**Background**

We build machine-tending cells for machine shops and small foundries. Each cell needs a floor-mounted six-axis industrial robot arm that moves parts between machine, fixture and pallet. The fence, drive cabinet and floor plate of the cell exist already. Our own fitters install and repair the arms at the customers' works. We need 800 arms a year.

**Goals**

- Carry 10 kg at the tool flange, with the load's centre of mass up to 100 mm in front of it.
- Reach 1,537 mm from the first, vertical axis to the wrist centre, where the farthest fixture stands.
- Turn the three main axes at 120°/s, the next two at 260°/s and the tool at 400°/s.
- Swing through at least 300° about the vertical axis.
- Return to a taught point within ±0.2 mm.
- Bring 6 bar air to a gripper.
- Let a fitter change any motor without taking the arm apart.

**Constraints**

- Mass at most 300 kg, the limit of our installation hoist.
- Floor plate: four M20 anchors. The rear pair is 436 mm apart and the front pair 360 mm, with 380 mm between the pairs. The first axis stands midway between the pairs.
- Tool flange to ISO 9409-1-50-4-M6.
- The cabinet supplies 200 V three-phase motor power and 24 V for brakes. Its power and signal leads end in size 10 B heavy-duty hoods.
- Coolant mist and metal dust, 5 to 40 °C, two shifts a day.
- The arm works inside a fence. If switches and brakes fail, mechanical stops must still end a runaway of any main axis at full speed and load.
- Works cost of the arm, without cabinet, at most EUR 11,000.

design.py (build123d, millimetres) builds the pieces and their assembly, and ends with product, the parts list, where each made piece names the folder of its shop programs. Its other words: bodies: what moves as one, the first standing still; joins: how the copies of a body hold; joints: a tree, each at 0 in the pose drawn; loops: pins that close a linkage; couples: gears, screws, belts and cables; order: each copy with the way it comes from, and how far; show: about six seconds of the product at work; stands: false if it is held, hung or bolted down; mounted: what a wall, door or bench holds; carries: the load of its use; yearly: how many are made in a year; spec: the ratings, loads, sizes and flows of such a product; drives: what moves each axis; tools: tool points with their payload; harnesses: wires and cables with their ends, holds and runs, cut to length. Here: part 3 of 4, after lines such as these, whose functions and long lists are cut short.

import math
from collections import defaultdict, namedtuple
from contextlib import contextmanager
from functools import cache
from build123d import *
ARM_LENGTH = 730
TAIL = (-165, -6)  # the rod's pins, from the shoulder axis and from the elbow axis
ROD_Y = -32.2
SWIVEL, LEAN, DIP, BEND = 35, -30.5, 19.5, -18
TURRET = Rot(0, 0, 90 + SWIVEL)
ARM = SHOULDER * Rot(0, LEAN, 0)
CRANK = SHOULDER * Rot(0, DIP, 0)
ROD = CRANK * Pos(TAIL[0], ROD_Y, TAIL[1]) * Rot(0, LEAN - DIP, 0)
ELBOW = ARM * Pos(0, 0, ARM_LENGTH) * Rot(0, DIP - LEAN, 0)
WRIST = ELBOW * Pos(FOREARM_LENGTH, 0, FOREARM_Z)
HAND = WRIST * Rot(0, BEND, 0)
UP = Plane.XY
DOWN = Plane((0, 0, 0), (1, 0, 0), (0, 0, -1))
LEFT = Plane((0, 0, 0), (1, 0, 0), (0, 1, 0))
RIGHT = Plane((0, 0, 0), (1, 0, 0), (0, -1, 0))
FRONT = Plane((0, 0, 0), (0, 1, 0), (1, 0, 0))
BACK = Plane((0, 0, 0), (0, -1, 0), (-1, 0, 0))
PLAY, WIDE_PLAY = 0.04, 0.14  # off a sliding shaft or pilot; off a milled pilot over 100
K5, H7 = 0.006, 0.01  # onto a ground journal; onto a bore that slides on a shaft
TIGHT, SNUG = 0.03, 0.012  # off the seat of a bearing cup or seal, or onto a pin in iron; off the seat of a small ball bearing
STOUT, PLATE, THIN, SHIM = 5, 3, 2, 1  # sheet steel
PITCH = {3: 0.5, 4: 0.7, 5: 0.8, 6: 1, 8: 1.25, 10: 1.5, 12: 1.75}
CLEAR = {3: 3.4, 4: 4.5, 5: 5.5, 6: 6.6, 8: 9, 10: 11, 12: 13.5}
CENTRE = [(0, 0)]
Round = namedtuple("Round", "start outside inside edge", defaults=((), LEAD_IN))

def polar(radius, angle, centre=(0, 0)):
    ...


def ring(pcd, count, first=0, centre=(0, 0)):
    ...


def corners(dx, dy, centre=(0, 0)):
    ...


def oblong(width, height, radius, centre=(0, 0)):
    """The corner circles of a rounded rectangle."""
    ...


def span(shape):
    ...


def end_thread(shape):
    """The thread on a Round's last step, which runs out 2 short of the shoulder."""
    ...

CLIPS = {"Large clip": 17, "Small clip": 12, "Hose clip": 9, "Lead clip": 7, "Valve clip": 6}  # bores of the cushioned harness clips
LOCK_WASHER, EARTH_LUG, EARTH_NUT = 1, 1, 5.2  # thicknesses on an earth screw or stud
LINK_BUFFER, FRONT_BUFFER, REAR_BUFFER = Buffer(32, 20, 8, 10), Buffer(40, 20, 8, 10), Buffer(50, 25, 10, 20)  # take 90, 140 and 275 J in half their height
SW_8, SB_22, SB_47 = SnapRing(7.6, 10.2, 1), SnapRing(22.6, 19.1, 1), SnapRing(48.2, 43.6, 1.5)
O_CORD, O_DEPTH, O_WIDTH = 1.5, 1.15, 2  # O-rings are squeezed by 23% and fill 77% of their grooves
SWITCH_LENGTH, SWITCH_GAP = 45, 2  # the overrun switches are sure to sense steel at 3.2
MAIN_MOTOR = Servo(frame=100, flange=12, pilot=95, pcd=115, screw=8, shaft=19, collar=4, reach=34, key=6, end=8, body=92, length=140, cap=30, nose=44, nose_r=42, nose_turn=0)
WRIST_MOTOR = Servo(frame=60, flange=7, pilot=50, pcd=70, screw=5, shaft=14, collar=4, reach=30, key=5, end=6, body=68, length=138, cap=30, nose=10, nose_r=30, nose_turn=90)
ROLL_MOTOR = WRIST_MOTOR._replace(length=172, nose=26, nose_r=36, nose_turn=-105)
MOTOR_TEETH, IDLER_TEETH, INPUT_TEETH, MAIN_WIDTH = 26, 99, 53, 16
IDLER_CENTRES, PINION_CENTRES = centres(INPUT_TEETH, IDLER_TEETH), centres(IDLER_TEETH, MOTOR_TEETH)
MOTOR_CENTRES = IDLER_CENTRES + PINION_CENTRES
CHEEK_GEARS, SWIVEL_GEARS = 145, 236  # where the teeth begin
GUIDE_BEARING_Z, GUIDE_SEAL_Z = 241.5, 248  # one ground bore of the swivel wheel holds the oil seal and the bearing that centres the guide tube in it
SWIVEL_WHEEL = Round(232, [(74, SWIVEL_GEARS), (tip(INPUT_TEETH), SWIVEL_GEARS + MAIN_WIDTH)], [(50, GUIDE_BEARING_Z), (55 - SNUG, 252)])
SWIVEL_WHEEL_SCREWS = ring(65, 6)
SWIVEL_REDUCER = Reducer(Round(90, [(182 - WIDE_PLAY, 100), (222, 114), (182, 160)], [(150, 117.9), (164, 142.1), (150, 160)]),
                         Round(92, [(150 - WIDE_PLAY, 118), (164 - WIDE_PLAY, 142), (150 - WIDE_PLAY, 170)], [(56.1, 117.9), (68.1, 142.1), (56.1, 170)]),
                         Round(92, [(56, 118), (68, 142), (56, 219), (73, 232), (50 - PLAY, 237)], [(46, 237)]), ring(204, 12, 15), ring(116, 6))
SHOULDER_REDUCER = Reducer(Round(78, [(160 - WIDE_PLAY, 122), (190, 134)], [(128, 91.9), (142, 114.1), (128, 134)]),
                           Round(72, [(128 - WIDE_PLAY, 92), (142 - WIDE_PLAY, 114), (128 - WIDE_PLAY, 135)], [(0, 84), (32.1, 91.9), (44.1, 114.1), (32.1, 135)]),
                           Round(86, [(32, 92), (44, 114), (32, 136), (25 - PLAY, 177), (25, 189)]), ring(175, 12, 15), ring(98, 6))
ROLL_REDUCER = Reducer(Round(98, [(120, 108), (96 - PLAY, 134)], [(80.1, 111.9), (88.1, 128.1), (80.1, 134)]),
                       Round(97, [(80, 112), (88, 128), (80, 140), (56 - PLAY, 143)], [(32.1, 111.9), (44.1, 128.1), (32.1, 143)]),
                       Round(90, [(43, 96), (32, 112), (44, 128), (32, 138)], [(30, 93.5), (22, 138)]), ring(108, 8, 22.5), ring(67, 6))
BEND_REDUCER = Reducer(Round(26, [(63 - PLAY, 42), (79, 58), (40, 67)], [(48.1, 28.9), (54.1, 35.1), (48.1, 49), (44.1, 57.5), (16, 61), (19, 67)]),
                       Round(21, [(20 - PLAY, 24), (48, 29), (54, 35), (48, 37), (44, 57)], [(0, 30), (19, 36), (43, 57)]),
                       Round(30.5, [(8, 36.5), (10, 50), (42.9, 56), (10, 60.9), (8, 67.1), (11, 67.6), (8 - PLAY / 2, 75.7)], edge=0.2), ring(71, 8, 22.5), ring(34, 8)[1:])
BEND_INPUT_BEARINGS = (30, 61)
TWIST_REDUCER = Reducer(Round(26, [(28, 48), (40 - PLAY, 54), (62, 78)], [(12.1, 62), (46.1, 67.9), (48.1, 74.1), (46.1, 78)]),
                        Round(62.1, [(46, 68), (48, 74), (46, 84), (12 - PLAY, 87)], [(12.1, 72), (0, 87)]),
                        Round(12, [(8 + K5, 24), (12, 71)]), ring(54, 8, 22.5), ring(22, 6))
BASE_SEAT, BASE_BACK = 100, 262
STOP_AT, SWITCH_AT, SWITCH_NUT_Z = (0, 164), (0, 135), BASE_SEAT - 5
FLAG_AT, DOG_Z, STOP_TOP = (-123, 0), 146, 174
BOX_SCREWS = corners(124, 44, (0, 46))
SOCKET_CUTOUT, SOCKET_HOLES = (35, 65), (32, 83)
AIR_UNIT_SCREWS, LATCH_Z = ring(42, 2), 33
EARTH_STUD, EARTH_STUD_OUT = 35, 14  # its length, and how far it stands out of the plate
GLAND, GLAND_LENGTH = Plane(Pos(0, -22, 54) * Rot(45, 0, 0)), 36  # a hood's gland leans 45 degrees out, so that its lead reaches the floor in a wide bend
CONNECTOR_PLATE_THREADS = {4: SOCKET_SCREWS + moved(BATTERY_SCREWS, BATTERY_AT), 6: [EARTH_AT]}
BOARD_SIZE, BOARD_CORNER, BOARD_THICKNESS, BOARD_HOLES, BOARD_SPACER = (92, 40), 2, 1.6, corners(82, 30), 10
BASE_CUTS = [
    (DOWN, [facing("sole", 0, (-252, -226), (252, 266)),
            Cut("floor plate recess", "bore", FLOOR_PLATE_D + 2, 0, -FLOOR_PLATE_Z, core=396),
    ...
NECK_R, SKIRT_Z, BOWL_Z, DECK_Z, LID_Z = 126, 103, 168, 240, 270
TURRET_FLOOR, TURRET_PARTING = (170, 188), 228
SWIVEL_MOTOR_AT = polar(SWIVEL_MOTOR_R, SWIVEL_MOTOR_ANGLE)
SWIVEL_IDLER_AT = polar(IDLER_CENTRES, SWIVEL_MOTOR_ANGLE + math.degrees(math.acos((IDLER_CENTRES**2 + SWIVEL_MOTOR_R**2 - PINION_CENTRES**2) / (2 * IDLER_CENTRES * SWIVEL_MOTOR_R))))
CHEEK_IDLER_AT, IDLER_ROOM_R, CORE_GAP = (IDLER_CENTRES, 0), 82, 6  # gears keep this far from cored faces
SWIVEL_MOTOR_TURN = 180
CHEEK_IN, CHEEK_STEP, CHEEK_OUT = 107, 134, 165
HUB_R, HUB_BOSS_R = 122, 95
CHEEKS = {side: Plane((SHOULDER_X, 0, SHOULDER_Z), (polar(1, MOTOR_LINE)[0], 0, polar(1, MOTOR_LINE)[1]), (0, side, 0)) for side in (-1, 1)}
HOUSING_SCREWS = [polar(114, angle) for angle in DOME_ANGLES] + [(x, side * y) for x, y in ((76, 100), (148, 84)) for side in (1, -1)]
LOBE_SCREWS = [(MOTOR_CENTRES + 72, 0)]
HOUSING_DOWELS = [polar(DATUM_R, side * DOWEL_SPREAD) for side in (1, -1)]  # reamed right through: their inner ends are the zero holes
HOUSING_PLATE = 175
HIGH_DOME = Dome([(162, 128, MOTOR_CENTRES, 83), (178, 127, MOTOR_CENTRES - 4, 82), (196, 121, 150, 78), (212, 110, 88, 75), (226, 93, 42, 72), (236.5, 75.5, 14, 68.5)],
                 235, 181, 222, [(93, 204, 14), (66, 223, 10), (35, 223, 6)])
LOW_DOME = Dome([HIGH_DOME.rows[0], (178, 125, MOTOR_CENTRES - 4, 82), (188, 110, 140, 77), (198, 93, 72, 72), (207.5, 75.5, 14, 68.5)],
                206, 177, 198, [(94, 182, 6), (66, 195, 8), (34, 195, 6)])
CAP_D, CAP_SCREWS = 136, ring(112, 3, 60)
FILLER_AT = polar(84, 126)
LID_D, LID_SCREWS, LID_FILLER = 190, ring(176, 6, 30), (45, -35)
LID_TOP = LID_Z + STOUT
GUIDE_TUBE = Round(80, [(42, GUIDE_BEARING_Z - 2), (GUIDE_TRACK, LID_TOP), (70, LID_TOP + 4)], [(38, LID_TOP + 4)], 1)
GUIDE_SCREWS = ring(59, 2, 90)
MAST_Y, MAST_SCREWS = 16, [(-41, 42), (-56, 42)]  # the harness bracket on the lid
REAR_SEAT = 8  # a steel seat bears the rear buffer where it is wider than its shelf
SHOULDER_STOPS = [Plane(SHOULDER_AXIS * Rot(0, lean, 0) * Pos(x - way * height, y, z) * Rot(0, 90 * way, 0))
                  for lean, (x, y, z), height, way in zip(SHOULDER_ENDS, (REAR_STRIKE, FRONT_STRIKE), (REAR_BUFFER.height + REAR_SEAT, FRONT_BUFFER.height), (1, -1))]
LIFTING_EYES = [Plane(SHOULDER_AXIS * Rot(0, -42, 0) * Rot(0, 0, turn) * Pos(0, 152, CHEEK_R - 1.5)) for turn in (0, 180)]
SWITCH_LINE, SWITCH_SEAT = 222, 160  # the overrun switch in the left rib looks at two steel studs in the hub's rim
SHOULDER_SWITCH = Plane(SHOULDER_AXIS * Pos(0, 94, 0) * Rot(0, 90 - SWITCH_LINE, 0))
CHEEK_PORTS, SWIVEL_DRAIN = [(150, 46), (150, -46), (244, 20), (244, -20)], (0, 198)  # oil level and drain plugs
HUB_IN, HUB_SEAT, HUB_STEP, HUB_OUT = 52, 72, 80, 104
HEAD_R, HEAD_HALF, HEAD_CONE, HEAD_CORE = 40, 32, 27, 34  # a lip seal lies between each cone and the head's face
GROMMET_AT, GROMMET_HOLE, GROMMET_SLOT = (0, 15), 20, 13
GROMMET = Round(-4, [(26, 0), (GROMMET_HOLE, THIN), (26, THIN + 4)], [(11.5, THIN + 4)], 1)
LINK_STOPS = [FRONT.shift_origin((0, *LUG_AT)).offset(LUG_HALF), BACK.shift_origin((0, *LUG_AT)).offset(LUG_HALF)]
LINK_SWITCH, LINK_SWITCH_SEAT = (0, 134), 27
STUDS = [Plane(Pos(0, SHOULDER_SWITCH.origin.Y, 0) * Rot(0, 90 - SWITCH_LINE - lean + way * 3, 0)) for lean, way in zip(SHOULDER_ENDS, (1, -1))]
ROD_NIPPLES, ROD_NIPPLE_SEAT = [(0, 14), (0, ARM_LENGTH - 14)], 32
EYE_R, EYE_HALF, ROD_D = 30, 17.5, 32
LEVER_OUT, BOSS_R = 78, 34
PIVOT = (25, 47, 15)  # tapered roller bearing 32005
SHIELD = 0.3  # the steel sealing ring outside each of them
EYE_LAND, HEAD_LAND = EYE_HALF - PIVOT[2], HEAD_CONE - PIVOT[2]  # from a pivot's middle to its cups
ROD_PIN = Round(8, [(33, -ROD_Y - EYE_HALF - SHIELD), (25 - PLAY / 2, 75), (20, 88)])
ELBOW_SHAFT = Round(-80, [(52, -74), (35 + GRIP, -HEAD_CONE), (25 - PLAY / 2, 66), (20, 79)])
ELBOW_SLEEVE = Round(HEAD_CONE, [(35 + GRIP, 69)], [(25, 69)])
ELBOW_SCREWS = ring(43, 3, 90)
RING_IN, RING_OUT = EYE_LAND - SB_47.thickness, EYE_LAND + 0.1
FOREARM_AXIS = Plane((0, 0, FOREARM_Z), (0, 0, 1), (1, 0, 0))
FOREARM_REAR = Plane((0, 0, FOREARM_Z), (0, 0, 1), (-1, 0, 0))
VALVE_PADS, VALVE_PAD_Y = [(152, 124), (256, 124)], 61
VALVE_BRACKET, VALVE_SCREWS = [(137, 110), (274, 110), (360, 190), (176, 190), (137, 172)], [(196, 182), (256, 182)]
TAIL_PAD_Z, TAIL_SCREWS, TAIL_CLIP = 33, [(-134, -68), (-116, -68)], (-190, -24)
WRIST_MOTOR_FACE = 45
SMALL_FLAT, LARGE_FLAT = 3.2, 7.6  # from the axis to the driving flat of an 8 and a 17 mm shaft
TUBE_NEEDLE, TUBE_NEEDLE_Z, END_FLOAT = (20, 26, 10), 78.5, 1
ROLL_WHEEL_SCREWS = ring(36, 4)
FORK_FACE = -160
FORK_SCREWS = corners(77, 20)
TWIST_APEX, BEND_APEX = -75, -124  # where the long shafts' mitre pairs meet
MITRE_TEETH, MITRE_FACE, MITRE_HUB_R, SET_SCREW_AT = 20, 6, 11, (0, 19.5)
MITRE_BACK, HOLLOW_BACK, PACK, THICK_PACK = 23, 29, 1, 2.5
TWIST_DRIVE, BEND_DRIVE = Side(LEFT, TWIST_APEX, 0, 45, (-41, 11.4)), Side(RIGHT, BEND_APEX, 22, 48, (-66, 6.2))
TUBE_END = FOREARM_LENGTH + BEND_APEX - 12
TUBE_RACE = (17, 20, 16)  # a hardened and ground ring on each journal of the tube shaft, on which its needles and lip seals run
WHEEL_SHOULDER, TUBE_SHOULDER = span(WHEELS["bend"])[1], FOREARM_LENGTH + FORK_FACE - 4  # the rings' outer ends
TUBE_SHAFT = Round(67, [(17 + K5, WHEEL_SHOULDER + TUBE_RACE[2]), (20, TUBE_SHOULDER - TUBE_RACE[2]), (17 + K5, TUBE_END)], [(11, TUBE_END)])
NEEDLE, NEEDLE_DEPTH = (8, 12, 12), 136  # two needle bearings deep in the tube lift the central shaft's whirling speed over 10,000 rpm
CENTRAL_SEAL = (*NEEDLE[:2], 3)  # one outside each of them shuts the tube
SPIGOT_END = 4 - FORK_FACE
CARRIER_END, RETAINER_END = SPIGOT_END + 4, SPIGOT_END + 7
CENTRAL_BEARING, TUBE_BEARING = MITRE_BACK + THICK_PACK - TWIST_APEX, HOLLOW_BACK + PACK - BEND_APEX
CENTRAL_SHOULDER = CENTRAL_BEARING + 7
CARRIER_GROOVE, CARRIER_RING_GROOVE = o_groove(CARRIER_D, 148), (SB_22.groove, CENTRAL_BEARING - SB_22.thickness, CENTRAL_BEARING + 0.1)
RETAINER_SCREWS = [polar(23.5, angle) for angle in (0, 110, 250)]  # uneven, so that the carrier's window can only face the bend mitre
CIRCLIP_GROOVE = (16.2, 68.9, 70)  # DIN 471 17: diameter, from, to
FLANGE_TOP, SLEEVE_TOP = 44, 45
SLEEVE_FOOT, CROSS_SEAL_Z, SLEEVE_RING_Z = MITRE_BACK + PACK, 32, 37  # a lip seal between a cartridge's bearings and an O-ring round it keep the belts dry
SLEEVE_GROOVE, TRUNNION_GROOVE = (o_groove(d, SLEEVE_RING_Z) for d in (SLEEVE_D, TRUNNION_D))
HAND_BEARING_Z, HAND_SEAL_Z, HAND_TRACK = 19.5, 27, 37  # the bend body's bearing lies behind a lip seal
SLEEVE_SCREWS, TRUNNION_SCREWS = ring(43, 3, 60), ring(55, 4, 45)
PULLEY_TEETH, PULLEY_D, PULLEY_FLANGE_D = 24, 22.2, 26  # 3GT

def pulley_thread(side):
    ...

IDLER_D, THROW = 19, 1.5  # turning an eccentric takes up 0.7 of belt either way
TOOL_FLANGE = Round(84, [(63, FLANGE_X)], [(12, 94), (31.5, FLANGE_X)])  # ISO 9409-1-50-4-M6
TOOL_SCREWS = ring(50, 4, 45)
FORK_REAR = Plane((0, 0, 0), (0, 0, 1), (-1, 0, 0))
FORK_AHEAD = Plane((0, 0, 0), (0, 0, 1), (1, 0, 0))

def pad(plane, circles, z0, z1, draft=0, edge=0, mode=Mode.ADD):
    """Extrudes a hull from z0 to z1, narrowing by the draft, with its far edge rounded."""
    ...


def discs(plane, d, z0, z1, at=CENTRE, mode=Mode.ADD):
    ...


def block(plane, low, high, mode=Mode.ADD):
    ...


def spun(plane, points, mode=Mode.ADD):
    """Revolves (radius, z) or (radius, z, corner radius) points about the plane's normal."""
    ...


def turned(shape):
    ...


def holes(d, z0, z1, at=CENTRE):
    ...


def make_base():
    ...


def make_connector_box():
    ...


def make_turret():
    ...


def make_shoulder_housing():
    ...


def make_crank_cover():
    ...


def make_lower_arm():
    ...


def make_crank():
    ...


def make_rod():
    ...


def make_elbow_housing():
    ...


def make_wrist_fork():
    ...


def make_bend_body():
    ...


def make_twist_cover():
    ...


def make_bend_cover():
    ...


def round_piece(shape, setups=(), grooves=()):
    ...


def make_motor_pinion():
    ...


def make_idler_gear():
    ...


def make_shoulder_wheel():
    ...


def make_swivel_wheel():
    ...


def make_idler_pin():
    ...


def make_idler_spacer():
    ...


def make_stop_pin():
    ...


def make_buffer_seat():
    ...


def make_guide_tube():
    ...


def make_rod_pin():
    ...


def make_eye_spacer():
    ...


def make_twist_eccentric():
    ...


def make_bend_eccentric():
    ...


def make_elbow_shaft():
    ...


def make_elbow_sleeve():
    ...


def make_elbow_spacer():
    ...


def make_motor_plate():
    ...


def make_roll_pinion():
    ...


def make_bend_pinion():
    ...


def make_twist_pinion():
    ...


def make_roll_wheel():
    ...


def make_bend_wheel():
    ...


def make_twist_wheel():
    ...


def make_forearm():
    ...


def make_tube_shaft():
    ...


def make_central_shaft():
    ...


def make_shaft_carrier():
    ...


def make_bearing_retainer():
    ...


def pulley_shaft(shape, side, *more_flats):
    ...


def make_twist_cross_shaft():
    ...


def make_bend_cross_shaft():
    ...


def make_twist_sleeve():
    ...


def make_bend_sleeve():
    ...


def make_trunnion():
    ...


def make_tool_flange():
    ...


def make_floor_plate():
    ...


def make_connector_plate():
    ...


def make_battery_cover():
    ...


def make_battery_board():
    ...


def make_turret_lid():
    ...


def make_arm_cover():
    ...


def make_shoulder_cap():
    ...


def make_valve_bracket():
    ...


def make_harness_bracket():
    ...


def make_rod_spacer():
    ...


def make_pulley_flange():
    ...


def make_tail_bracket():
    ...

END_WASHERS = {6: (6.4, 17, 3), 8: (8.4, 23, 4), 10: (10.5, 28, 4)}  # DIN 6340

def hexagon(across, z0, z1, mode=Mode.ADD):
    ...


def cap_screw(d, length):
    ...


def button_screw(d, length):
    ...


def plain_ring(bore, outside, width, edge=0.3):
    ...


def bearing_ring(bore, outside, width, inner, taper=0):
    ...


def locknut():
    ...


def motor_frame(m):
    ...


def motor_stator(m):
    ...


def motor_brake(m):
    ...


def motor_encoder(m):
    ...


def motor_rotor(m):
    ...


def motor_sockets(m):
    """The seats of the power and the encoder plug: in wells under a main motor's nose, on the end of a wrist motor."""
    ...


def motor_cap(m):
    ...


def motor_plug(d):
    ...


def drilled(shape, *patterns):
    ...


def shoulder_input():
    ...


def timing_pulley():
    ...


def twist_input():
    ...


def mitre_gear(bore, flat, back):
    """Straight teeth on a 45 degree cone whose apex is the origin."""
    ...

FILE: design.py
def belt(side):
    with BuildPart() as part:
        for grow, mode in ((1.2, Mode.ADD), (0.02, Mode.SUBTRACT)):
            pad(UP, [(0, 0, PULLEY_D / 2 + grow), (*side.idler, grow - 1.2 - IDLER_D / 2), (side.apex, 0, PULLEY_D / 2 + grow)], 0, 6, mode=mode)
    return part.part


def socket_housing():
    with BuildPart() as part:
        pad(UP, oblong(43, 93, 4), 0, 4)
        pad(UP, oblong(43, 73, 5), 4, 26)
        pad(UP, oblong(34, 62, 2), 0, -12)
        for side in (1, -1):  # locking levers
            pad(FRONT, [(0, 14, 7), (0, 36, 5)], side * 21.6, side * 24)
            discs(FRONT, 8, side * 20, side * 25, [(0, 14)])
        discs(FRONT, 5.1, -25, 25, [(0, LATCH_Z)], Mode.SUBTRACT)
        holes(CLEAR[4], 0, 4, corners(*SOCKET_HOLES))
    return part.part


def hood():
    with BuildPart() as part:
        pad(UP, oblong(43, 73, 5), 26, 76, 2, 6)
        discs(FRONT, 5, -22.3, 22.3, [(0, LATCH_Z)])
        for d, z0, z1 in ((36, 0, 22), (40, 22, 28), (33, 28, GLAND_LENGTH)):
            discs(GLAND, d, z0, z1)
    return part.part


def socket_lid():
    with BuildPart() as part:
        pad(UP, oblong(43, 73, 5), 26, 42, 2, 4)
        discs(FRONT, 5, -22.3, 22.3, [(0, LATCH_Z)])
        pad(UP, oblong(22, 12, 3), 42, 46)
    return part.part


def air_elbow():
    with BuildPart() as part:
        turned(Round(-16, [(10, 0)]))
        hexagon(14, 0, 6)
        turned(Round(6, [(12, 22)], edge=1.5))
        discs(RIGHT, 11, 0, 20, [(0, 15)])
    return part.part


def air_unit():
    with BuildPart() as part:
        pad(UP, [(14, 0, 12), (-14, 0, 12)], 0, 4)
        pad(UP, oblong(20, 18, 3), 4, 12)
        pad(LEFT, oblong(32, 34, 5, (0, -28)), -9, 9)
        pad(LEFT, [(0, -28, 11)], 9, 48, 2, 3)
        pad(LEFT, [(0, -28, 12)], -9, -70, 1, 7)
        holes(CLEAR[4], 0, 4, AIR_UNIT_SCREWS)
    return part.part


VALVES, VALVE_ELBOW_Z = [(206, 22), (246, 44)], 225  # each valve's place, with that of the elbow that takes its pilot air


def valve_block():
    with BuildPart() as part:
        pad(UP, oblong(96, 56, 3, (226, VALVE_PAD_Y - 28)), 176, 196)
        for x, y in VALVES:
            pad(UP, oblong(18, 70, 2, (x, VALVE_PAD_Y - 38)), 196, 216, edge=1)
            pad(UP, [(x, y, 5.5)], 216, VALVE_ELBOW_Z + 6, edge=2)
            discs(FRONT, 9, x - 14, x, [(y, VALVE_ELBOW_Z)])
        discs(FRONT, 11, 274, 298, [(35, 187)])  # exhaust elbow and silencer
        pad(UP, [(296, 35, 6.5)], 180, 232, edge=2)
        discs(LEFT, 4, VALVE_PAD_Y - 10, VALVE_PAD_Y, [(x, -z) for x, z in VALVE_SCREWS], Mode.SUBTRACT)
    return part.part


def gripper():
    with BuildPart() as part:
        pad(UP, oblong(52, 80, 5), 0, 50, edge=2)
        for side in (1, -1):
            pad(UP, oblong(14, 8, 1, (0, side * 6)), 50, 68)
            pad(LEFT, [(8, -26, 8), (-8, -26, 8)], side * 40, side * 36, mode=Mode.SUBTRACT)
        discs(UP, TOOL_FLANGE.inside[-1][0] - PLAY, -4, 0)
        discs(FRONT, 9, 26, 42, [(-14, 26), (2, 26)])  # speed controllers
        holes(CLEAR[6], 0, 10, TOOL_SCREWS)
        holes(11, 10, 50, TOOL_SCREWS)
    return part.part


def set_screw(d, length):
    with BuildPart() as part:
        turned(Round(-length, [(d, 0)], edge=0.3))
        hexagon(d / 2, -0.4 * length, 0, Mode.SUBTRACT)
    return part.part


def circlip():
    with BuildPart() as part:
        discs(UP, 20, 0, 1, [(-0.4, 0)])
        block(UP, (6, -4, 0), (11.9, 4, 1))
        holes(CIRCLIP_GROOVE[0], 0, 1)
        holes(1.7, 0, 1, [(10, 2.3), (10, -2.3)])
        block(UP, (0, -0.6, 0), (12, 0.6, 1), Mode.SUBTRACT)
    return part.part


def snap_ring(sizes):
    with BuildPart() as part:
        discs(UP, max(sizes[:2]), 0, sizes.thickness)
        holes(min(sizes[:2]), 0, sizes.thickness)
        block(UP, (0, -sizes.groove / 10, 0), (sizes.groove, sizes.groove / 10, sizes.thickness), Mode.SUBTRACT)
    return part.part


def o_ring(bore):
    with BuildPart() as part:
        Torus((bore + O_CORD) / 2, O_CORD / 2)
    return part.part


def eye_bolt():
    with BuildPart() as part:
        spun(UP, [(0, -17), (4.2, -17), (5, -16.2), (5, 0), (12.5, 0), (12.5, 4), (8, 8), (0, 8)])
        with Locations(RIGHT.location * Pos(0, 22.8)):
            Torus(17.5, 5)
    return part.part


def dome_nut():
    with BuildPart() as part:
        hexagon(10, 0, 4.8)
        spun(UP, [(0, 0), (4.75, 0), (4.75, 12, 4.5), (0, 12)])
        holes(6, 0, 7.2)
    return part.part


def hexagon_nut(d, across, height, collar=0):
    with BuildPart() as part:
        hexagon(across, 0, height)
        discs(UP, across - 1, 0, height + collar)
        holes(d, 0, height + collar)
    return part.part


def clip_centre(bore):
    return bore / 2 + 9, 0, bore / 2 + 2


def harness_clip(bore):
    x, _, z = clip_centre(bore)
    with BuildPart() as part:
        discs(RIGHT, bore + 4, -6, 6, [(x, z)])
        block(UP, (-6, -6, 0), (x, 6, 2))
        discs(RIGHT, bore, -6, 6, [(x, z)], Mode.SUBTRACT)
        holes(CLEAR[5], 0, 2)
    return part.part


def screw_plug(shape):
    with BuildPart() as part:
        turned(shape)
        hexagon(5, span(shape)[1] - 5, span(shape)[1], Mode.SUBTRACT)
    return part.part


def grease_nipple():
    with BuildPart() as part:
        spun(UP, [(0.8, -5), (3, -5), (3, 3), (2.2, 5.5), (3.25, 7.5), (2.2, 10), (0.8, 10)])
        hexagon(7, 0, 3)
    return part.part


# ================================================================ Parts list
PIECES, SHAPES = {}, {}
BLUE, IRON, CAST_ALU = "#2c3a78 paint", "ductile iron", "aluminium A356"  # GJS-500-7, stress relieved, and A356 aged to T6, both before machining
ALU, STEEL, ALLOY, SHEET, STRUCTURAL = "aluminium 6061-T6", "steel C45", "alloy steel 42CrMo4", "steel DC01", "structural steel S355"
GEAR_STEEL = "case-hardening steel 16MnCr5"


def threads(d, z0, z1, at=CENTRE, male=False, pitch=None, plane=UP):
    return [{"male": male, "d": d, "pitch": pitch or PITCH[d], "from": list(plane.from_local_coords((x, y, z0))), "to": list(plane.from_local_coords((x, y, z1)))} for x, y in at]


def tapped(setups):
    return [t for plane, cuts in setups for c in cuts if c.kind == "tap" for t in threads(c.d, c.top, c.bottom, c.at, pitch=c.pitch, plane=plane)]


def made(make, material, finish, screwed=()):
    folder = make.__name__.removeprefix("make_")
    name = folder.replace("_", " ").capitalize()
    PIECES[name] = {"folder": folder, "material": material, "finish": finish, **({"threads": screwed} if screwed else {})}
    SHAPES[name] = make


def bought(name, what, shape, *sizes, **words):
    PIECES[name] = {"bought": what, **words}
    SHAPES[name] = lambda: shape(*sizes)
    return name


made(make_base, IRON, BLUE, tapped(BASE_CUTS))
made(make_stop_pin, STRUCTURAL, "blackened steel")
made(make_floor_plate, SHEET, "zinc steel")
made(make_connector_box, CAST_ALU, BLUE)
made(make_connector_plate, STRUCTURAL, BLUE, [t for d, at in CONNECTOR_PLATE_THREADS.items() for t in threads(d, STOUT, 0, at)])
made(make_battery_cover, SHEET, "#77787a paint")
made(make_battery_board, "FR4", "green plastic")
made(make_turret, IRON, BLUE)
made(make_turret_lid, STRUCTURAL, BLUE)
made(make_guide_tube, STEEL, "steel")
made(make_buffer_seat, STRUCTURAL, BLUE)
for gear in (make_motor_pinion, make_idler_gear, make_swivel_wheel, make_shoulder_wheel, make_roll_pinion, make_bend_pinion, make_twist_pinion):
    made(gear, GEAR_STEEL, "steel")
made(make_idler_pin, ALLOY, "steel")
made(make_idler_spacer, STEEL, "steel")
made(make_shoulder_housing, CAST_ALU, BLUE)
made(make_crank_cover, CAST_ALU, BLUE)
made(make_shoulder_cap, SHEET, "#2b3440 paint")
made(make_lower_arm, CAST_ALU, BLUE)
made(make_arm_cover, SHEET, BLUE)
made(make_crank, IRON, BLUE)
made(make_rod, IRON, BLUE)
made(make_rod_pin, ALLOY, "steel", threads(20, *end_thread(ROD_PIN), male=True, pitch=1))
made(make_rod_spacer, STRUCTURAL, "zinc steel")
made(make_eye_spacer, STEEL, "steel")
made(make_elbow_shaft, ALLOY, BLUE, threads(20, *end_thread(ELBOW_SHAFT), male=True, pitch=1))
made(make_elbow_sleeve, STEEL, "blackened steel")
made(make_elbow_spacer, STEEL, "steel")
made(make_elbow_housing, CAST_ALU, BLUE)
made(make_motor_plate, ALU, BLUE)
for gear in (make_roll_wheel, make_bend_wheel, make_twist_wheel):
    made(gear, ALLOY, "steel")
made(make_forearm, ALU, BLUE)
made(make_central_shaft, "hardened shaft steel", "steel")
for shaft in (make_tube_shaft, make_shaft_carrier, make_bearing_retainer, make_twist_cross_shaft, make_bend_cross_shaft, make_twist_sleeve, make_bend_sleeve, make_trunnion):
    made(shaft, STEEL, "steel")
for casting in (make_wrist_fork, make_bend_body, make_twist_cover, make_bend_cover):
    made(casting, CAST_ALU, BLUE)
made(make_harness_bracket, STRUCTURAL, BLUE)
made(make_pulley_flange, SHEET, "zinc steel")
made(make_twist_eccentric, STEEL, "blackened steel")
made(make_bend_eccentric, STEEL, "blackened steel")
made(make_tail_bracket, STRUCTURAL, BLUE)
made(make_tool_flange, STEEL, "blackened steel")
made(make_valve_bracket, STRUCTURAL, "#a9a9a2 paint")

for size, motor, what, grams in (("Main", MAIN_MOTOR, "AC servo motor 200 V 1.2 kW 3.8 N m 3000 rpm with 24 V 7.8 N m brake, absolute encoder and oil seal", (1300, 2500, 1300, 900, 250, 250)),
                                 ("Wrist", WRIST_MOTOR, "AC servo motor 200 V 200 W 0.64 N m to 5000 rpm with 24 V 1.3 N m brake, absolute encoder and oil seal", (450, 550, 400, 300, 90, 80)),
                                 ("Roll", ROLL_MOTOR, "AC servo motor 200 V 300 W 0.95 N m to 5000 rpm with 24 V 1.3 N m brake, absolute encoder and oil seal", (550, 750, 500, 300, 90, 110))):
    bought(f"{size} motor frame", what, motor_frame, motor, finish=BLUE, material="aluminium", grams=grams[0])
    bought(f"{size} motor stator", what, motor_stator, motor, finish="copper", material="steel", grams=grams[1])
    bought(f"{size} motor rotor", what, motor_rotor, motor, finish="steel", material="steel", grams=grams[2], threads=threads(motor.end, motor.reach, motor.reach - 20))
    bought(f"{size} motor brake", what, motor_brake, motor, finish="blackened steel", material="steel", grams=grams[3])
    bought(f"{size} motor encoder", what, motor_encoder, motor, finish="black plastic", grams=grams[4])
    bought(f"{size} motor cap", what, motor_cap, motor, finish=BLUE, material="aluminium", grams=grams[5],
           threads=[t for socket in motor_sockets(motor) for t in threads(12, 0, -6, pitch=1, plane=socket)])
PLUG = {"finish": "#5b5f70 paint", "material": "brass", "grams": 25, "threads": threads(12, 0, -5.5, male=True, pitch=1)}
bought("Motor plug", "sealed power plug M12 M-coded, 5 poles and leading earth, 630 V 8 A, IP67, with cable gland", motor_plug, 17, **PLUG)
bought("Encoder plug", "sealed screened plug M12 A-coded, 8 poles, IP67, with cable gland", motor_plug, 15, **PLUG)

HARD = {"finish": "steel", "material": "steel"}
what, r = "hollow cycloidal reducer 71:1, 490 N m, sealed, with main bearings", SWIVEL_REDUCER
bought("Swivel reducer case", what, drilled, r.case, (CLEAR[8], 100, 114, r.case_screws), **HARD, grams=5400)
bought("Swivel reducer output", what, drilled, r.output, (12, 146, 170, r.output_screws), **HARD, grams=8300, threads=threads(12, 170, 146, r.output_screws))
bought("Swivel reducer input", what, drilled, r.input, (4, 221, 232, SWIVEL_WHEEL_SCREWS), **HARD, grams=1000, threads=threads(4, 232, 221, SWIVEL_WHEEL_SCREWS))
what, r = "cycloidal reducer 71:1, 412 N m, sealed, with main bearings", SHOULDER_REDUCER
bought("Shoulder reducer case", what, drilled, r.case, (CLEAR[8], 122, 134, r.case_screws), **HARD, grams=3900)
bought("Shoulder reducer output", what, drilled, r.output, (CLEAR[12], 72, 122, r.output_screws), (20, 122, 135, r.output_screws), **HARD, grams=5200)
bought("Shoulder reducer input", what, shoulder_input, **HARD, grams=500, threads=threads(10, 189, 167))
what, r = "hollow cycloidal reducer 79:1, 60 N m, sealed, with main bearings", ROLL_REDUCER
bought("Roll reducer case", what, drilled, r.case, (CLEAR[5], 98, 108, r.case_screws), **HARD, grams=900)
bought("Roll reducer output", what, drilled, r.output, (CLEAR[5], 97, 140, r.output_screws), (9.5, 97, 102.5, r.output_screws), **HARD, grams=1250)
bought("Roll reducer input", what, drilled, r.input, (3, 90, 95, ROLL_WHEEL_SCREWS), **HARD, grams=190, threads=threads(3, 90, 95, ROLL_WHEEL_SCREWS))
what, r = "high-torque strain wave unit size 17, 100:1, 31 N m, 79 x 46, sealed, with crossed-roller bearing and an input shaft in two ball bearings", BEND_REDUCER

bought("Bend reducer case", what, drilled, r.case, (CLEAR[4], 42, 58, r.case_screws), **HARD, grams=560)
bought("Bend reducer output", what, drilled, r.output, (4, 24, 32, r.output_screws), **HARD, grams=180, threads=threads(4, 24, 32, r.output_screws))
bought("Bend reducer input", what, pulley_shaft, r.input, BEND_DRIVE, **HARD, grams=70, threads=tapped([(UP, [pulley_thread(BEND_DRIVE)])]))
bought("Bend reducer input bearing", what, plain_ring, 8 + H7, 19, 6, **HARD, grams=7)
what, r = "strain wave reducer size 17, 50:1, 16 N m, sealed, with input shaft and crossed-roller bearing", TWIST_REDUCER
bought("Twist reducer case", what, drilled, r.case, (CLEAR[3], 54, 78, r.case_screws), finish=BLUE, material="steel", grams=440)
bought("Twist reducer output", what, drilled, r.output, (4, 76, 84, r.output_screws), **HARD, grams=230, threads=threads(4, 84, 76, r.output_screws))
bought("Twist reducer input", what, twist_input, **HARD, grams=45)

RUBBER = {"finish": "black rubber", "material": "rubber"}
bought("Twist belt", "timing belt 225-3GT-6", belt, TWIST_DRIVE, **RUBBER, grams=4)
bought("Bend belt", "timing belt 324-3GT-6", belt, BEND_DRIVE, **RUBBER, grams=5)
bought("Pulley", "timing pulley 3GT, 24 teeth, with one flange and flatted bore 8", timing_pulley, finish="aluminium", material="aluminium", grams=8)
bought("Mitre gear", "hardened mitre gear module 1.5, 20 teeth, flatted bore 8", mitre_gear, 8, SMALL_FLAT, MITRE_BACK, **HARD, grams=32,
       threads=threads(3, MITRE_HUB_R, SMALL_FLAT, [SET_SCREW_AT], plane=FRONT))
bought("Hollow mitre gear", "hardened mitre gear module 1.5, 20 teeth, flatted bore 17", mitre_gear, 17, LARGE_FLAT, HOLLOW_BACK, **HARD, grams=28,
       threads=threads(3, MITRE_HUB_R, LARGE_FLAT, [SET_SCREW_AT], plane=FRONT))
bought("Circlip", "circlip DIN 471 17 x 1", circlip, finish="blackened steel", material="spring steel", flexible=True)
for name, what, sizes in (("Snap ring 8", "SW 8 for shafts", SW_8), ("Snap ring 22", "SB 22 for bores", SB_22), ("Snap ring 47", "SB 47 for bores", SB_47)):
    bought(name, f"circlip without lugs, snap ring {what}", snap_ring, sizes, finish="blackened steel", material="spring steel", flexible=True)
for name, sizes in (("Shim pack", (8, 11, PACK)), ("Thick shim pack", (8, 11, THICK_PACK)), ("Large shim pack", (17, 22, PACK))):
    bought(name, "precision shim rings {} x {}, stacked in steps of 0.05 to {} +/-0.5".format(*sizes), plain_ring, sizes[0] + PLAY, *sizes[1:], 0, **HARD)
bought("Bearing shield", "steel sealing ring Nilos 32005 XAV", plain_ring, 25, 46, SHIELD, 0, finish=BLUE, material="steel", grams=3)
bought("Idler washer", "washer ISO 7093 M3", plain_ring, 3.2, 9, 0.8, 0, **HARD)
bought("Clip nut", "ISO7040 M5", hexagon_nut, 5, 8, 4.7, 1.5)
bought("Earth stud", f"ROD M6x{EARTH_STUD}", round_piece, Round(-EARTH_STUD, [(6, 0)]))
bought("Earth nut", "ISO4032 M6", hexagon_nut, 6, 10, EARTH_NUT)
bought("Earth dome nut", "DIN1587 M6", dome_nut, finish="nickel")
bought("Bulkhead nut", "ISO4035 M10x1", hexagon_nut, 10, 16, 5)
bought("Needle bearing", "sealed drawn-cup needle bearing HK 0812-2RS", plain_ring, NEEDLE[0] + PLAY / 2, NEEDLE[1] + TIGHT, NEEDLE[2], **HARD, grams=3)
bought("Tube race", "needle bearing inner ring IR {}x{}x{}-EGS, 60 HRC, ground without lead".format(*TUBE_RACE), plain_ring, *TUBE_RACE, **HARD, grams=11)
bought("Tube needle bearing", "drawn-cup needle bearing HK 2010", plain_ring, TUBE_NEEDLE[0] + PLAY / 2, *TUBE_NEEDLE[1:], **HARD, grams=13)
for name, sizes, rubber, grams in (("Forearm", (80, 100, 10), "NBR", 45), ("Swivel", (45, 55, 4), "NBR", 5), ("Elbow", (35, 47, 4.5), "NBR", 7), ("Hand", (HAND_TRACK, 47, 4), "NBR", 5),
                                   ("Roll", (*TUBE_NEEDLE[:2], 4), "FKM", 2), ("Tube", (*TUBE_NEEDLE[:2], 4), "FKM", 2), ("Central", CENTRAL_SEAL, "FKM", 1), ("Cross", (8, 16, 5), "FKM", 2)):
    bought(f"{name} seal", "lip seal {} x {} x {} {}".format(*sizes, rubber), plain_ring, *sizes, finish="black rubber", material=f"rubber {rubber}", grams=grams)
bought("Locknut", "self-locking nut KMK 4 M20x1", locknut, **HARD, grams=30, threads=threads(20, 0, 9.5, pitch=1))
bought("Dowel", "ISO2338 8x18", round_piece, Round(0, [(8, 18)], edge=0.8))
for d, sizes in END_WASHERS.items():
    bought(f"End washer M{d}", f"hardened washer DIN 6340 M{d}", plain_ring, *sizes, 0, **HARD)
bought("Earth lock washer", "serrated lock washer DIN 6798 A 6.4", plain_ring, 6.4, 11, LOCK_WASHER, 0, **HARD)
bought("Small lock washer", "serrated lock washer DIN 6798 A 4.3", plain_ring, 4.3, 8, LOCK_WASHER, 0, **HARD)
bought("Screw plug", "screw plug DIN 908 M10x1", screw_plug, Round(-8, [(10, 0), (14, 3)]), **HARD, threads=threads(10, 0, -8, male=True, pitch=1))
bought("Taper plug", "taper screw plug DIN 906 M10x1", screw_plug, Round(-8, [(10, 0)]), **HARD, threads=threads(10, 0, -8, male=True, pitch=1))
bought("Grease nipple", "grease nipple DIN 71412 A M6", grease_nipple, finish="zinc steel", material="steel", threads=threads(6, 0, -5, male=True))
bought("Stop sleeve", "polyurethane bush 17.5 x 26 x 28, 92 Shore A", plain_ring, 17.5, 26, STOP_TOP - DOG_Z, 1, **RUBBER)
bought("Overrun switch", "inductive proximity switch M12x1, 4 mm flush, two-wire 24 V, normally closed, with M8 socket", round_piece, Round(-SWITCH_LENGTH, [(8, -40), (12, 0)]), **HARD, grams=25,
       threads=threads(12, 0, -40, male=True, pitch=1))
bought("Switch nut", "switch lock nut M12x1", hexagon_nut, 12, 17, 4, finish="nickel", material="brass", threads=threads(12, 0, 4, pitch=1))
bought("Board rest", "nylon hexagon spacer M3 x 10, tapped through", hexagon_nut, 3, 5.5, BOARD_SPACER, finish="white plastic", material="PA6", threads=threads(3, 0, BOARD_SPACER))
bought("Board spacer", "hexagon spacer M3 x 10, tapped through", hexagon_nut, 3, 5.5, BOARD_SPACER, finish="brass", material="brass", threads=threads(3, 0, BOARD_SPACER))
for name, b, grams in (("Buffer", LINK_BUFFER, 40), ("Front buffer", FRONT_BUFFER, 60), ("Rear buffer", REAR_BUFFER, 110)):
    bought(name, f"polyurethane buffer {b.d} x {b.height}, 92 Shore A, with M{b.stud} stud", round_piece, Round(-b.length, [(b.stud, 0), (b.d, b.height)], edge=1),
           finish="black rubber", material="steel", grams=grams, threads=threads(b.stud, 0, -b.length, male=True))
bought("Eye bolt", "lifting eye bolt DIN 580 M10", eye_bolt, finish=BLUE, material="steel", threads=threads(10, 0, -17, male=True))
bought("Grommet", f"slit rubber grommet {GROMMET.inside[0][0]} x {GROMMET_HOLE} for {THIN} mm sheet", round_piece, GROMMET, finish="black rubber", material="rubber CR")
for name, bore in CLIPS.items():
    bought(name, f"cushioned clip DIN 3016 {bore} x 12", harness_clip, bore, finish="zinc steel", material="steel", grams=10)
ZINC = {"finish": "#a8aaad paint", "material": "aluminium"}
bought("Socket", "heavy-duty bulkhead socket size 10 B with crimp insert of 42 poles and leading earth, 250 V 10 A", socket_housing, **ZINC, grams=190)
bought("Hood", "heavy-duty hood size 10 B with insert of 42 poles and earth, and M32 gland", hood, **ZINC, grams=260)
bought("Socket lid", "protective lid size 10 B", socket_lid, **ZINC, grams=60)
bought("Air elbow", "push-in bulkhead elbow M10x1 for 4 mm tube", air_elbow, finish="nickel", material="brass", grams=25, threads=threads(10, 0, -16, male=True, pitch=1))
bought("Air unit", "miniature filter regulator 10 bar with bracket", air_unit, finish="#33343a paint", material="aluminium", grams=160)
bought("Valve block", "two 5/2 solenoid valves 24 V 1 W on a manifold", valve_block, finish="aluminium", material="aluminium", grams=380,
       threads=threads(4, -VALVE_PAD_Y, 10 - VALVE_PAD_Y, VALVE_SCREWS, plane=RIGHT))
bought("Gripper", "pneumatic parallel gripper with ISO 9409-1-50 face", gripper, finish="#d6c65c paint", material="aluminium", grams=520)

# ================================================================ Assembly, step by step
# Screws are class 10.9, those on the reducers 12.9. All without a self-locking nut, the set screws too, take medium threadlocker.
# The robot is built on a stand that is open underneath.
PLACES, BODIES, JOINS, ORDER = defaultdict(list), defaultdict(list), [], []
BENCHES, HOLDS, IDLER_AT, MOTORS, SWITCHES = [ORDER], {}, {}, {}, {}
WORLD, FLIP = Pos(), Rot(180, 0, 0)


def point(frame, *xyz):
    return [round(v, 4) for v in (frame * Pos(*xyz)).position]


def way(frame, *xyz):
    return [round(v, 7) for v in (frame * Pos(*(xyz or (0, 0, 1)))).position - frame.position]


def copy(piece, body, place):
    PLACES[piece].append(place)
    BODIES[body].append(f"{piece}-{len(PLACES[piece])}")
    return BODIES[body][-1]


def step(names, frame, travel):
    """The copies come in along the frame's z: from above, or from below if the travel is negative."""
    BENCHES[-1].append({"put": names, "from": way(frame, 0, 0, math.copysign(1, travel)), "travel": abs(travel)} if travel else {"put": names})
    return names


def put(piece, body, frame, travel=0, z=0):
    return step([copy(piece, body, frame * Pos(0, 0, z))], frame, travel)[0]


def screws(d, length, body, frame, z, at=CENTRE, button=False, travel=100):
    piece = bought(f"{'Button screw' if button else 'Screw'} M{d}x{length}", f"{'ISO7380' if button else 'ISO4762'} M{d}x{length}", button_screw if button else cap_screw, d, length)
    return step([copy(piece, body, frame * Pos(x, y, z)) for x, y in at], frame, length + travel)


def grub(d, length, body, frame, z):
    put(bought(f"Set screw M{d}x{length}", f"ISO4026 M{d}x{length}", set_screw, d, length), body, frame, 20, z)


def mitre(body, frame, piece="Mitre gear", pack="Shim pack", back=MITRE_BACK, flat=SMALL_FLAT, length=6):
    """The shaft's flat drives the gear, and a set screw on that flat keeps it against its shims."""
    put(pack, body, frame, -30, back)
    put(piece, body, frame, -30)
    grub(3, length, body, frame * FRONT.location * Pos(*SET_SCREW_AT), flat + length)


def press(first, second):
    JOINS.append([first, second, "press"])


def snap(first, second):
    JOINS.append([first, second, "snap"])


def seal_round(cartridge, frame, sizes):
    """An O-ring, stretched into a cartridge's groove."""
    bore = math.floor(sizes[0])
    piece = bought(f"O-ring {bore}", f"ORING {bore}x{O_CORD}", o_ring, bore, finish="black rubber", material="rubber NBR")
    snap(put(piece, "forearm", frame, -60, (sizes[1] + sizes[2]) / 2), cartridge)


@contextmanager
def bench(name, frame, travel=0, path=()):
    """What is put inside is built aside, and then fitted as one: straight, or along a path that is listed from its place outward."""
    BENCHES.append([])
    yield
    steps = BENCHES.pop()
    BENCHES[-1].append({"group": name, "steps": steps})
    if path:
        BENCHES[-1].append({"put": [f"@{name}"], "path": [way(frame, *move) for move in path]})
    else:
        step([f"@{name}"], frame, travel)


@contextmanager
def brought(frame, *moves):
    """What is put inside comes up to its last straight move along these, which are listed outward."""
    first = len(BENCHES[-1])
    yield
    for entry in BENCHES[-1][first:]:
        travel = entry.pop("travel")
        entry["path"] = [[travel * v for v in entry.pop("from")], *(way(frame, *move) for move in moves)]


BEARINGS = {"608": (8, 22, 7), "626": (6, 19, 6), "698": (8, 19, 6), "6003": (17, 35, 10), "6005": (25, 47, 12), "6709": (45, 55, 6), "6807": (35, 47, 7), "6816": (80, 100, 10),
            "6903": (17, 30, 7), "32005": PIVOT}  # every ball bearing is sealed on both sides, with clearance C3


def bearing(number, frame, z, travel, inner, outer):
    """inner, outer: the body that carries each ring, and the copy that it is pressed to, if any."""
    what = "tapered roller bearing 32005" if number == "32005" else f"ball bearing {number}-2RS"
    rings = []
    for side, (body, *seat) in (("inner", inner), ("outer", outer)):
        piece = bought(f"Bearing {number} {side} ring", what, bearing_ring, *BEARINGS[number], side == "inner", 1.5 if number == "32005" else 0, **HARD)
        rings.append(copy(piece, body, frame * Pos(0, 0, z)))
        for name in seat:
            press(rings[-1], name)
    return step(rings, frame, travel)


def reducer(name, frame, travel, *bodies):
    return step([copy(f"{name} reducer {part}", body, frame) for part, body in zip(("case", "output", "input"), bodies)], frame, travel)


def meshed(turn, teeth, heading, mate):
    """How a gear of `mate` teeth stands, that lies on this heading from a gear of `teeth` which stands at `turn`."""
    return heading + 180 - (180 - (heading - turn) * teeth) / mate


def idler(axis, frame, turn, path):
    """The idler turns on two bearings; its pin is pressed through them into the casting."""
    body = f"{axis} idler"
    put("Idler spacer", "turret", frame, 60)
    with bench(body, frame, path=path):
        gear = put("Idler gear", body, frame * Rot(0, 0, turn))
        bearing("6903", frame, 0, -20, ("turret",), (body, gear))
        bearing("6903", frame, 9, 20, ("turret",), (body, gear))
    press(put("Idler pin", "turret", frame, 70), "Turret-1")
    IDLER_AT[axis] = frame


def servo(axis, size, m, body, frame, wheel, seat, phase):
    """A complete motor with its keyed pinion, held by an end screw at `seat`."""
    rotor, turn = f"{axis} rotor", frame * Rot(0, 0, phase)
    with bench(f"{axis} motor", frame, -90):
        parts = step([copy(f"{size} motor {part}", body, frame) for part in ("frame", "stator", "brake", "encoder", "cap")] + [copy(f"{size} motor rotor", rotor, turn)], frame, 0)
        put(wheel, rotor, turn, 50, 0 if m is MAIN_MOTOR else -WRIST_MOTOR_FACE)
        put(f"End washer M{m.end}", rotor, turn, 30, seat)
        screws(m.end, 20, rotor, turn, seat + END_WASHERS[m.end][2], button=m is MAIN_MOTOR)
    screws(m.screw, 22 if m is MAIN_MOTOR else 16, body, frame * FLIP, m.flange, ring(m.pcd, 4, 45))
    MOTORS[axis] = {"body": body, "cap": parts[4], "drive": [parts[1], parts[5]], "sockets": [frame * socket.location for socket in motor_sockets(m)]}


def overrun_switch(name, body, frame, nut, travel):
    """The frame lies in the sensing face, which is set with a feeler gauge; `nut` is the lock nut's place."""
    SWITCHES[name] = put("Overrun switch", body, frame, travel), frame
    put("Switch nut", body, nut, 25)


def hold_at(hold, name, piece, frame, closed):
    """The bundle runs through the clip along the frame's y."""
    HOLDS[hold] = {"by": name, "at": point(frame, *clip_centre(CLIPS[piece])), "along": way(frame, 0, 1, 0), "after": closed}


def clip(hold, piece, body, frame, travel=30, length=10):
    hold_at(hold, put(piece, body, frame, travel), piece, frame, *screws(5, length, body, frame, 2, button=True, travel=travel))


def bolted_clip(hold, piece, body, frame, wall, length=14):
    """A clip under a self-locking nut, on a screw that comes through the wall."""
    screws(5, length, body, frame * FLIP, wall, button=True, travel=20)
    hold_at(hold, put(piece, body, frame, 20), piece, frame, put("Clip nut", body, frame, 20, 2))


def earth_screw(d, length, body, frame, travel=60):
    """A screw that holds one earth lug and nothing else, on a lock washer that bites through the paint."""
    put("Earth lock washer" if d == 6 else "Small lock washer", body, frame, travel)
    return screws(d, length, body, frame, LOCK_WASHER + EARTH_LUG, travel=travel)[0], frame


def loop_belt(piece, body, place):
    """An endless belt, laid slack over its pulleys and then tensioned; drawn taut"""
    BENCHES[-1].append({"put": [copy(piece, body, place)], "in_place": "threaded"})


def cross_drive(name, side, housing, frame, phase, at=SLEEVE_SCREWS, ring_groove=SLEEVE_GROOVE):
    """A cartridge in a cheek of the fork: two bearings with a seal between them, a pulley shaft and its mitre gear.
    The outer bearing is first pressed up to the shaft's collar. A drift on both its rings then takes it in with the shaft, while an anvil backs the inner bearing."""
    piece = "Bend cross shaft" if side is BEND_DRIVE else "Twist cross shaft"
    turn, shaft = frame * Rot(0, 0, phase), f"{piece}-{len(PLACES[piece]) + 1}"
    with bench(f"{name} cartridge", frame, 60):
        cartridge = put(housing, "forearm", frame)
        seal_round(cartridge, frame, ring_groove)
        press(put("Cross seal", "forearm", frame, 30, CROSS_SEAL_Z + side.rise), cartridge)
        bearing("698", frame, SLEEVE_FOOT, -20, (name, shaft), ("forearm", cartridge))
        with bench(f"{name} with bearing", frame, 80):
            put(piece, name, turn)
            bearing("698", frame, SLEEVE_TOP - 6 + side.rise, -60, (name, shaft), ("forearm", cartridge))
        mitre(name, turn)
    screws(3, 10, "forearm", frame, FLANGE_TOP, at, button=True)
    return name, turn


# Base, with the swivel reducer
UNDER, PANEL = DOWN.location, RIGHT.location
put("Base", "base", WORLD)
overrun_switch("swivel", "base", Pos(*SWITCH_AT, SKIRT_Z - SWITCH_GAP), Pos(*SWITCH_AT, SWITCH_NUT_Z), -120)
press(put("Stop pin", "base", Pos(*STOP_AT), 60), "Base-1")
press(put("Stop sleeve", "base", Pos(*STOP_AT), 40, DOG_Z), "Stop pin-1")
step([copy("Swivel reducer case", "base", WORLD), copy("Swivel reducer output", "turret", TURRET), copy("Swivel reducer input", "swivel input", TURRET)], WORLD, 60)
screws(8, 30, "base", WORLD, 114, SWIVEL_REDUCER.case_screws)
step([copy("Connector box", "base", WORLD)], PANEL, 40)
screws(8, 20, "base", PANEL, BASE_BACK + 8, BOX_SCREWS)

# Axis 1. The idler goes down through the lid's opening and along the tunnel.
put("Turret", "turret", TURRET, 200)
screws(12, 40, "turret", TURRET, TURRET_FLOOR[1], SWIVEL_REDUCER.output_screws)
put("Taper plug", "turret", TURRET * FRONT.location * Pos(*SWIVEL_DRAIN), 30, NECK_R - 2)
for plane in CHEEKS.values():
    step([copy("Taper plug", "turret", TURRET * plane.location * Pos(x, y, CHEEK_IN) * FLIP) for x, y in CHEEK_PORTS], TURRET * plane.location, -30)
for plane in LIFTING_EYES:
    put("Eye bolt", "turret", TURRET * plane.location, 30)
RIB = TURRET * SHOULDER_SWITCH.location
overrun_switch("shoulder", "turret", RIB * Pos(0, 0, HUB_R + 2 + SWITCH_GAP) * FLIP, RIB * Pos(0, 0, SWITCH_SEAT), -50)
TO_IDLER = math.degrees(math.atan2(*SWIVEL_IDLER_AT[::-1]))
TO_MOTOR = math.degrees(math.atan2(SWIVEL_MOTOR_AT[1] - SWIVEL_IDLER_AT[1], SWIVEL_MOTOR_AT[0] - SWIVEL_IDLER_AT[0]))
turn = meshed(0, INPUT_TEETH, TO_IDLER, IDLER_TEETH)
idler("swivel", TURRET * Pos(*SWIVEL_IDLER_AT, SWIVEL_GEARS), turn, [(0, 0, 1), (*polar(-IDLER_CENTRES, TO_IDLER), 0), (0, 0, 450)])
with bench("swivel wheel", TURRET, 450):
    wheel = put("Swivel wheel", "swivel input", TURRET)
    bearing("6709", TURRET, GUIDE_BEARING_Z, 30, ("turret",), ("swivel input", wheel))
    press(put("Swivel seal", "swivel input", TURRET, 20, GUIDE_SEAL_Z), wheel)
screws(4, 30, "swivel input", TURRET, span(SWIVEL_WHEEL)[1], SWIVEL_WHEEL_SCREWS)
SWIVEL_MOTOR = TURRET * Pos(*SWIVEL_MOTOR_AT, LID_Z) * Rot(0, 0, SWIVEL_MOTOR_TURN) * FLIP
servo("swivel", "Main", MAIN_MOTOR, "turret", SWIVEL_MOTOR, "Motor pinion", 35, SWIVEL_MOTOR_TURN - meshed(turn, IDLER_TEETH, TO_MOTOR, MOTOR_TEETH))
put("Turret lid", "turret", TURRET, 400, LID_Z)
screws(5, 14, "turret", TURRET, LID_TOP, LID_SCREWS, button=True)
put("Screw plug", "turret", TURRET * Pos(*LID_FILLER), 30, LID_TOP)
put("Guide tube", "turret", TURRET, 600)
screws(4, 8, "turret", TURRET, span(GUIDE_TUBE)[1], GUIDE_SCREWS, button=True)
put("Harness bracket", "turret", TURRET, 400)
screws(5, 10, "turret", TURRET, LID_TOP + STOUT, MAST_SCREWS, button=True)
REAR_STOP, FRONT_STOP = (TURRET * plane.location for plane in SHOULDER_STOPS)
put("Buffer seat", "turret", REAR_STOP, 30)
put("Rear buffer", "turret", REAR_STOP, 60, REAR_SEAT)
put("Front buffer", "turret", FRONT_STOP, 30)

# Axes 3 and 2: the right cheek drives the crank, the left one the lower arm
SIDE_MOTORS = {}
for axis, side, link, body, place, cover, dome in (("crank", -1, "Crank", "crank", CRANK, "Crank cover", LOW_DOME), ("shoulder", 1, "Lower arm", "lower arm", ARM, "Shoulder housing", HIGH_DOME)):
    cheek, hub = TURRET * CHEEKS[side].location, place * (LEFT if side > 0 else RIGHT).location
    if link == "Crank":
        step([copy(link, body, place)], ARM, 320)
    else:
        with bench(body, ARM, 320):
            put(link, body, place)
            for plane in LINK_STOPS:
                put("Buffer", body, ARM * plane.location, 30)
            for plane in STUDS:
                grub(12, 12, body, ARM * plane.location, HUB_R + 2)
            wall = ARM * RIGHT.location * Pos(*LINK_SWITCH)
            overrun_switch("link", body, wall * Pos(0, 0, HUB_IN - SWITCH_GAP), wall * Pos(0, 0, LINK_SWITCH_SEAT), 50)
    step([copy("Shoulder reducer case", "turret", cheek), copy("Shoulder reducer output", body, hub), copy("Shoulder reducer input", f"{axis} input", cheek)], cheek, 150)
    screws(8, 25, "turret", cheek, 134, SHOULDER_REDUCER.case_screws)
    screws(12, 70, body, hub, 122, SHOULDER_REDUCER.output_screws)
    put("Shoulder wheel", f"{axis} input", cheek, 90)
    turn = meshed(0, INPUT_TEETH, 0, IDLER_TEETH)
    idler(axis, cheek * Pos(*CHEEK_IDLER_AT, CHEEK_GEARS), turn, [(0, 0, 60)])
    for dowel in step([copy("Dowel", "turret", cheek * Pos(x, y, CHEEK_OUT - 10)) for x, y in HOUSING_DOWELS], cheek, 60):
        press(dowel, "Turret-1")
    housing = put(cover, "turret", cheek, 90)
    screws(8, 30 if dome is HIGH_DOME else 25, "turret", cheek, dome.seat, HOUSING_SCREWS)
    screws(8, 25, "turret", cheek, HOUSING_PLATE, LOBE_SCREWS)
    bearing("6005", cheek, 178, 80, (f"{axis} input",), ("turret", housing))
    put("End washer M10", f"{axis} input", cheek, 60, 190)
    screws(10, 25, f"{axis} input", cheek, 194)
    put("Shoulder cap", "turret", cheek, 30, dome.top)
    screws(4, 10, "turret", cheek, dome.top + PLATE, CAP_SCREWS, button=True)
    put("Screw plug", "turret", cheek * Pos(*FILLER_AT), 40, dome.filler)
    SIDE_MOTORS[axis] = cheek * Pos(MOTOR_CENTRES, 0, HOUSING_PLATE) * FLIP
    servo(axis, "Main", MAIN_MOTOR, "turret", SIDE_MOTORS[axis], "Motor pinion", 35, -meshed(turn, IDLER_TEETH, 0, MOTOR_TEETH))

# Elbow and rod: paired tapered roller bearings; each nut clamps both cones on the spacer that was ground for them.
# The seals keep the elbow's cones in the head until the shaft and its sleeve are pressed into the jaws.
for plane in (LEFT, RIGHT):
    bearing("32005", ELBOW * plane.location, HEAD_LAND, 40, ("elbow",), ("lower arm", "Lower arm-1"))
    press(put("Elbow seal", "lower arm", ELBOW * plane.location, 40, HEAD_CONE + 0.5), "Lower arm-1")
    if plane is LEFT:
        put("Elbow spacer", "elbow", ELBOW * RIGHT.location, 60)
put("Grease nipple", "lower arm", ARM * BACK.location * Pos(0, ARM_LENGTH), 20, HEAD_R)
step([copy("Elbow housing", "elbow", ELBOW)], ARM, 200)
ACROSS = ELBOW * RIGHT.location
press(put("Elbow shaft", "elbow", ACROSS, -180), "Elbow housing-1")
screws(4, 16, "elbow", ELBOW * LEFT.location, 80, ELBOW_SCREWS, button=True)
press(put("Elbow sleeve", "elbow", ACROSS, 80), "Elbow housing-1")
put("Locknut", "elbow", ACROSS, 40, span(ELBOW_SLEEVE)[1])

# The rod takes its pins on the bench, and both are then pushed sideways into crank and tail
PINS = {body: frame * RIGHT.location * Pos(*TAIL) for body, frame in (("crank", CRANK), ("elbow", ELBOW))}
with bench("rod", ARM, path=[(0, 38, 0), (-200, 0, 0)]):
    put("Rod", "rod", ROD)
    for (body, pin), nipple in zip(PINS.items(), ROD_NIPPLES):
        for turn in (WORLD, FLIP):
            eye = pin * Pos(0, 0, -ROD_Y) * turn
            snap(put("Snap ring 47", "rod", eye, 30, RING_IN), "Rod-1")
            if turn is FLIP:
                put("Eye spacer", body, eye, 40)
            bearing("32005", eye, EYE_LAND, 30, (body,), ("rod", "Rod-1"))
            put("Bearing shield", body, eye, 30, EYE_HALF)
        put("Rod pin", body, pin, -90)
        put("Rod spacer", body, pin, 50, HUB_IN - THIN)
        put("Grease nipple", "rod", ROD * BACK.location * Pos(*nipple), 20, ROD_NIPPLE_SEAT)
for body, pin in PINS.items():
    put("Locknut", body, pin, 12, LEVER_OUT)
put("Tail bracket", "elbow", ELBOW, 30, TAIL_PAD_Z)
screws(5, 14, "elbow", ELBOW, TAIL_PAD_Z + STOUT, TAIL_SCREWS, button=True)

# Axis 4
AHEAD, ASTERN = ELBOW * FOREARM_AXIS.location, ELBOW * FOREARM_REAR.location
reducer("Roll", AHEAD, -360, "elbow", "forearm", "roll input")
screws(5, 20, "elbow", ASTERN, -98, ROLL_REDUCER.case_screws)
bearing("6816", AHEAD, 260, 40, ("forearm",), ("elbow", "Elbow housing-1"))
press(put("Forearm seal", "elbow", AHEAD, 30, 270), "Elbow housing-1")
put("Forearm", "forearm", AHEAD, 160)
screws(5, 50, "forearm", ASTERN, -102.5, ROLL_REDUCER.output_screws)

# Both long shafts take their mitre gears in the carrier, which is then screwed into the fork; the fork goes in with them
FORK_BACK = WRIST * FORK_REAR.location

with bench("fork", AHEAD, 600):
    tube = put("Tube shaft", "tube shaft", AHEAD)
    for mouth in (AHEAD * Pos(0, 0, TUBE_SHAFT.start) * FLIP, AHEAD * Pos(0, 0, TUBE_END)):
        press(put("Needle bearing", "tube shaft", mouth, 150, -NEEDLE_DEPTH), tube)
        press(put("Central seal", "tube shaft", mouth, 150, NEEDLE[2] - NEEDLE_DEPTH), tube)
    for z, travel in ((WHEEL_SHOULDER, -40), (TUBE_SHOULDER - TUBE_RACE[2], 60)):
        press(put("Tube race", "tube shaft", AHEAD, travel, z), tube)
    with bench("retainer", AHEAD, 50):
        press(put("Bearing retainer", "forearm", FORK_BACK), put("Tube seal", "forearm", FORK_BACK, -20, SPIGOT_END + 1))
    bearing("6003", AHEAD, TUBE_SHOULDER, 50, ("tube shaft", tube), ("forearm",))
    mitre("tube shaft", FORK_BACK * Pos(0, 0, -BEND_APEX), "Hollow mitre gear", "Large shim pack", HOLLOW_BACK, LARGE_FLAT, 3)
    shaft = put("Central shaft", "central shaft", AHEAD, 620)
    snap(put("Snap ring 8", "central shaft", FORK_BACK, -30, CENTRAL_SHOULDER), shaft)
    with bench("shaft carrier", AHEAD, 100):
        carrier = put("Shaft carrier", "forearm", FORK_BACK)
        seal_round(carrier, FORK_BACK, CARRIER_GROOVE)
        bearing("608", FORK_BACK, CENTRAL_BEARING, -20, ("central shaft",), ("forearm", carrier))
        snap(put("Snap ring 22", "forearm", FORK_BACK, -20, CARRIER_RING_GROOVE[1]), carrier)
    mitre("central shaft", FORK_BACK * Pos(0, 0, -TWIST_APEX), pack="Thick shim pack")
    step([copy("Wrist fork", "forearm", WRIST)], AHEAD, 100)
    screws(3, 16, "forearm", FORK_BACK, RETAINER_END, RETAINER_SCREWS)
screws(6, 40, "forearm", WRIST * FORK_AHEAD.location, FORK_FACE + 28, FORK_SCREWS)

# Axes 5 and 6
BEND_SIDE, TWIST_SIDE, NOSE = WRIST * RIGHT.location, WRIST * LEFT.location, HAND * FRONT.location
HALF_TOOTH = 180 / MITRE_TEETH
BEND_SHAFTS = [("bend input", BEND_SIDE), cross_drive("bend cross shaft", BEND_DRIVE, "Bend sleeve", BEND_SIDE * Pos(BEND_APEX, 0), HALF_TOOTH)]
TWIST_SHAFTS = [cross_drive("twist cross shaft", TWIST_DRIVE, "Twist sleeve", TWIST_SIDE * Pos(TWIST_APEX, 0), HALF_TOOTH)]
step([copy("Bend body", "hand", HAND)], AHEAD, 120)
step([copy("Bend reducer case", "forearm", BEND_SIDE), copy("Bend reducer output", "hand", HAND * RIGHT.location), copy("Bend reducer input", "bend input", BEND_SIDE),
      *(copy("Bend reducer input bearing", body, BEND_SIDE * Pos(0, 0, z)) for body, z in zip(("hand", "forearm"), BEND_INPUT_BEARINGS))], BEND_SIDE, 50)
screws(4, 25, "forearm", BEND_SIDE, 58, BEND_REDUCER.case_screws)
screws(4, 12, "hand", HAND * LEFT.location, -18.5, BEND_REDUCER.output_screws)
bearing("6807", TWIST_SIDE, HAND_BEARING_Z, 50, ("forearm",), ("hand", "Bend body-1"))
press(put("Hand seal", "hand", TWIST_SIDE, 50, HAND_SEAL_Z), "Bend body-1")
TWIST_SHAFTS.append(cross_drive("centre cross shaft", TWIST_DRIVE, "Trunnion", TWIST_SIDE, HALF_TOOTH + BEND, TRUNNION_SCREWS, TRUNNION_GROOVE))
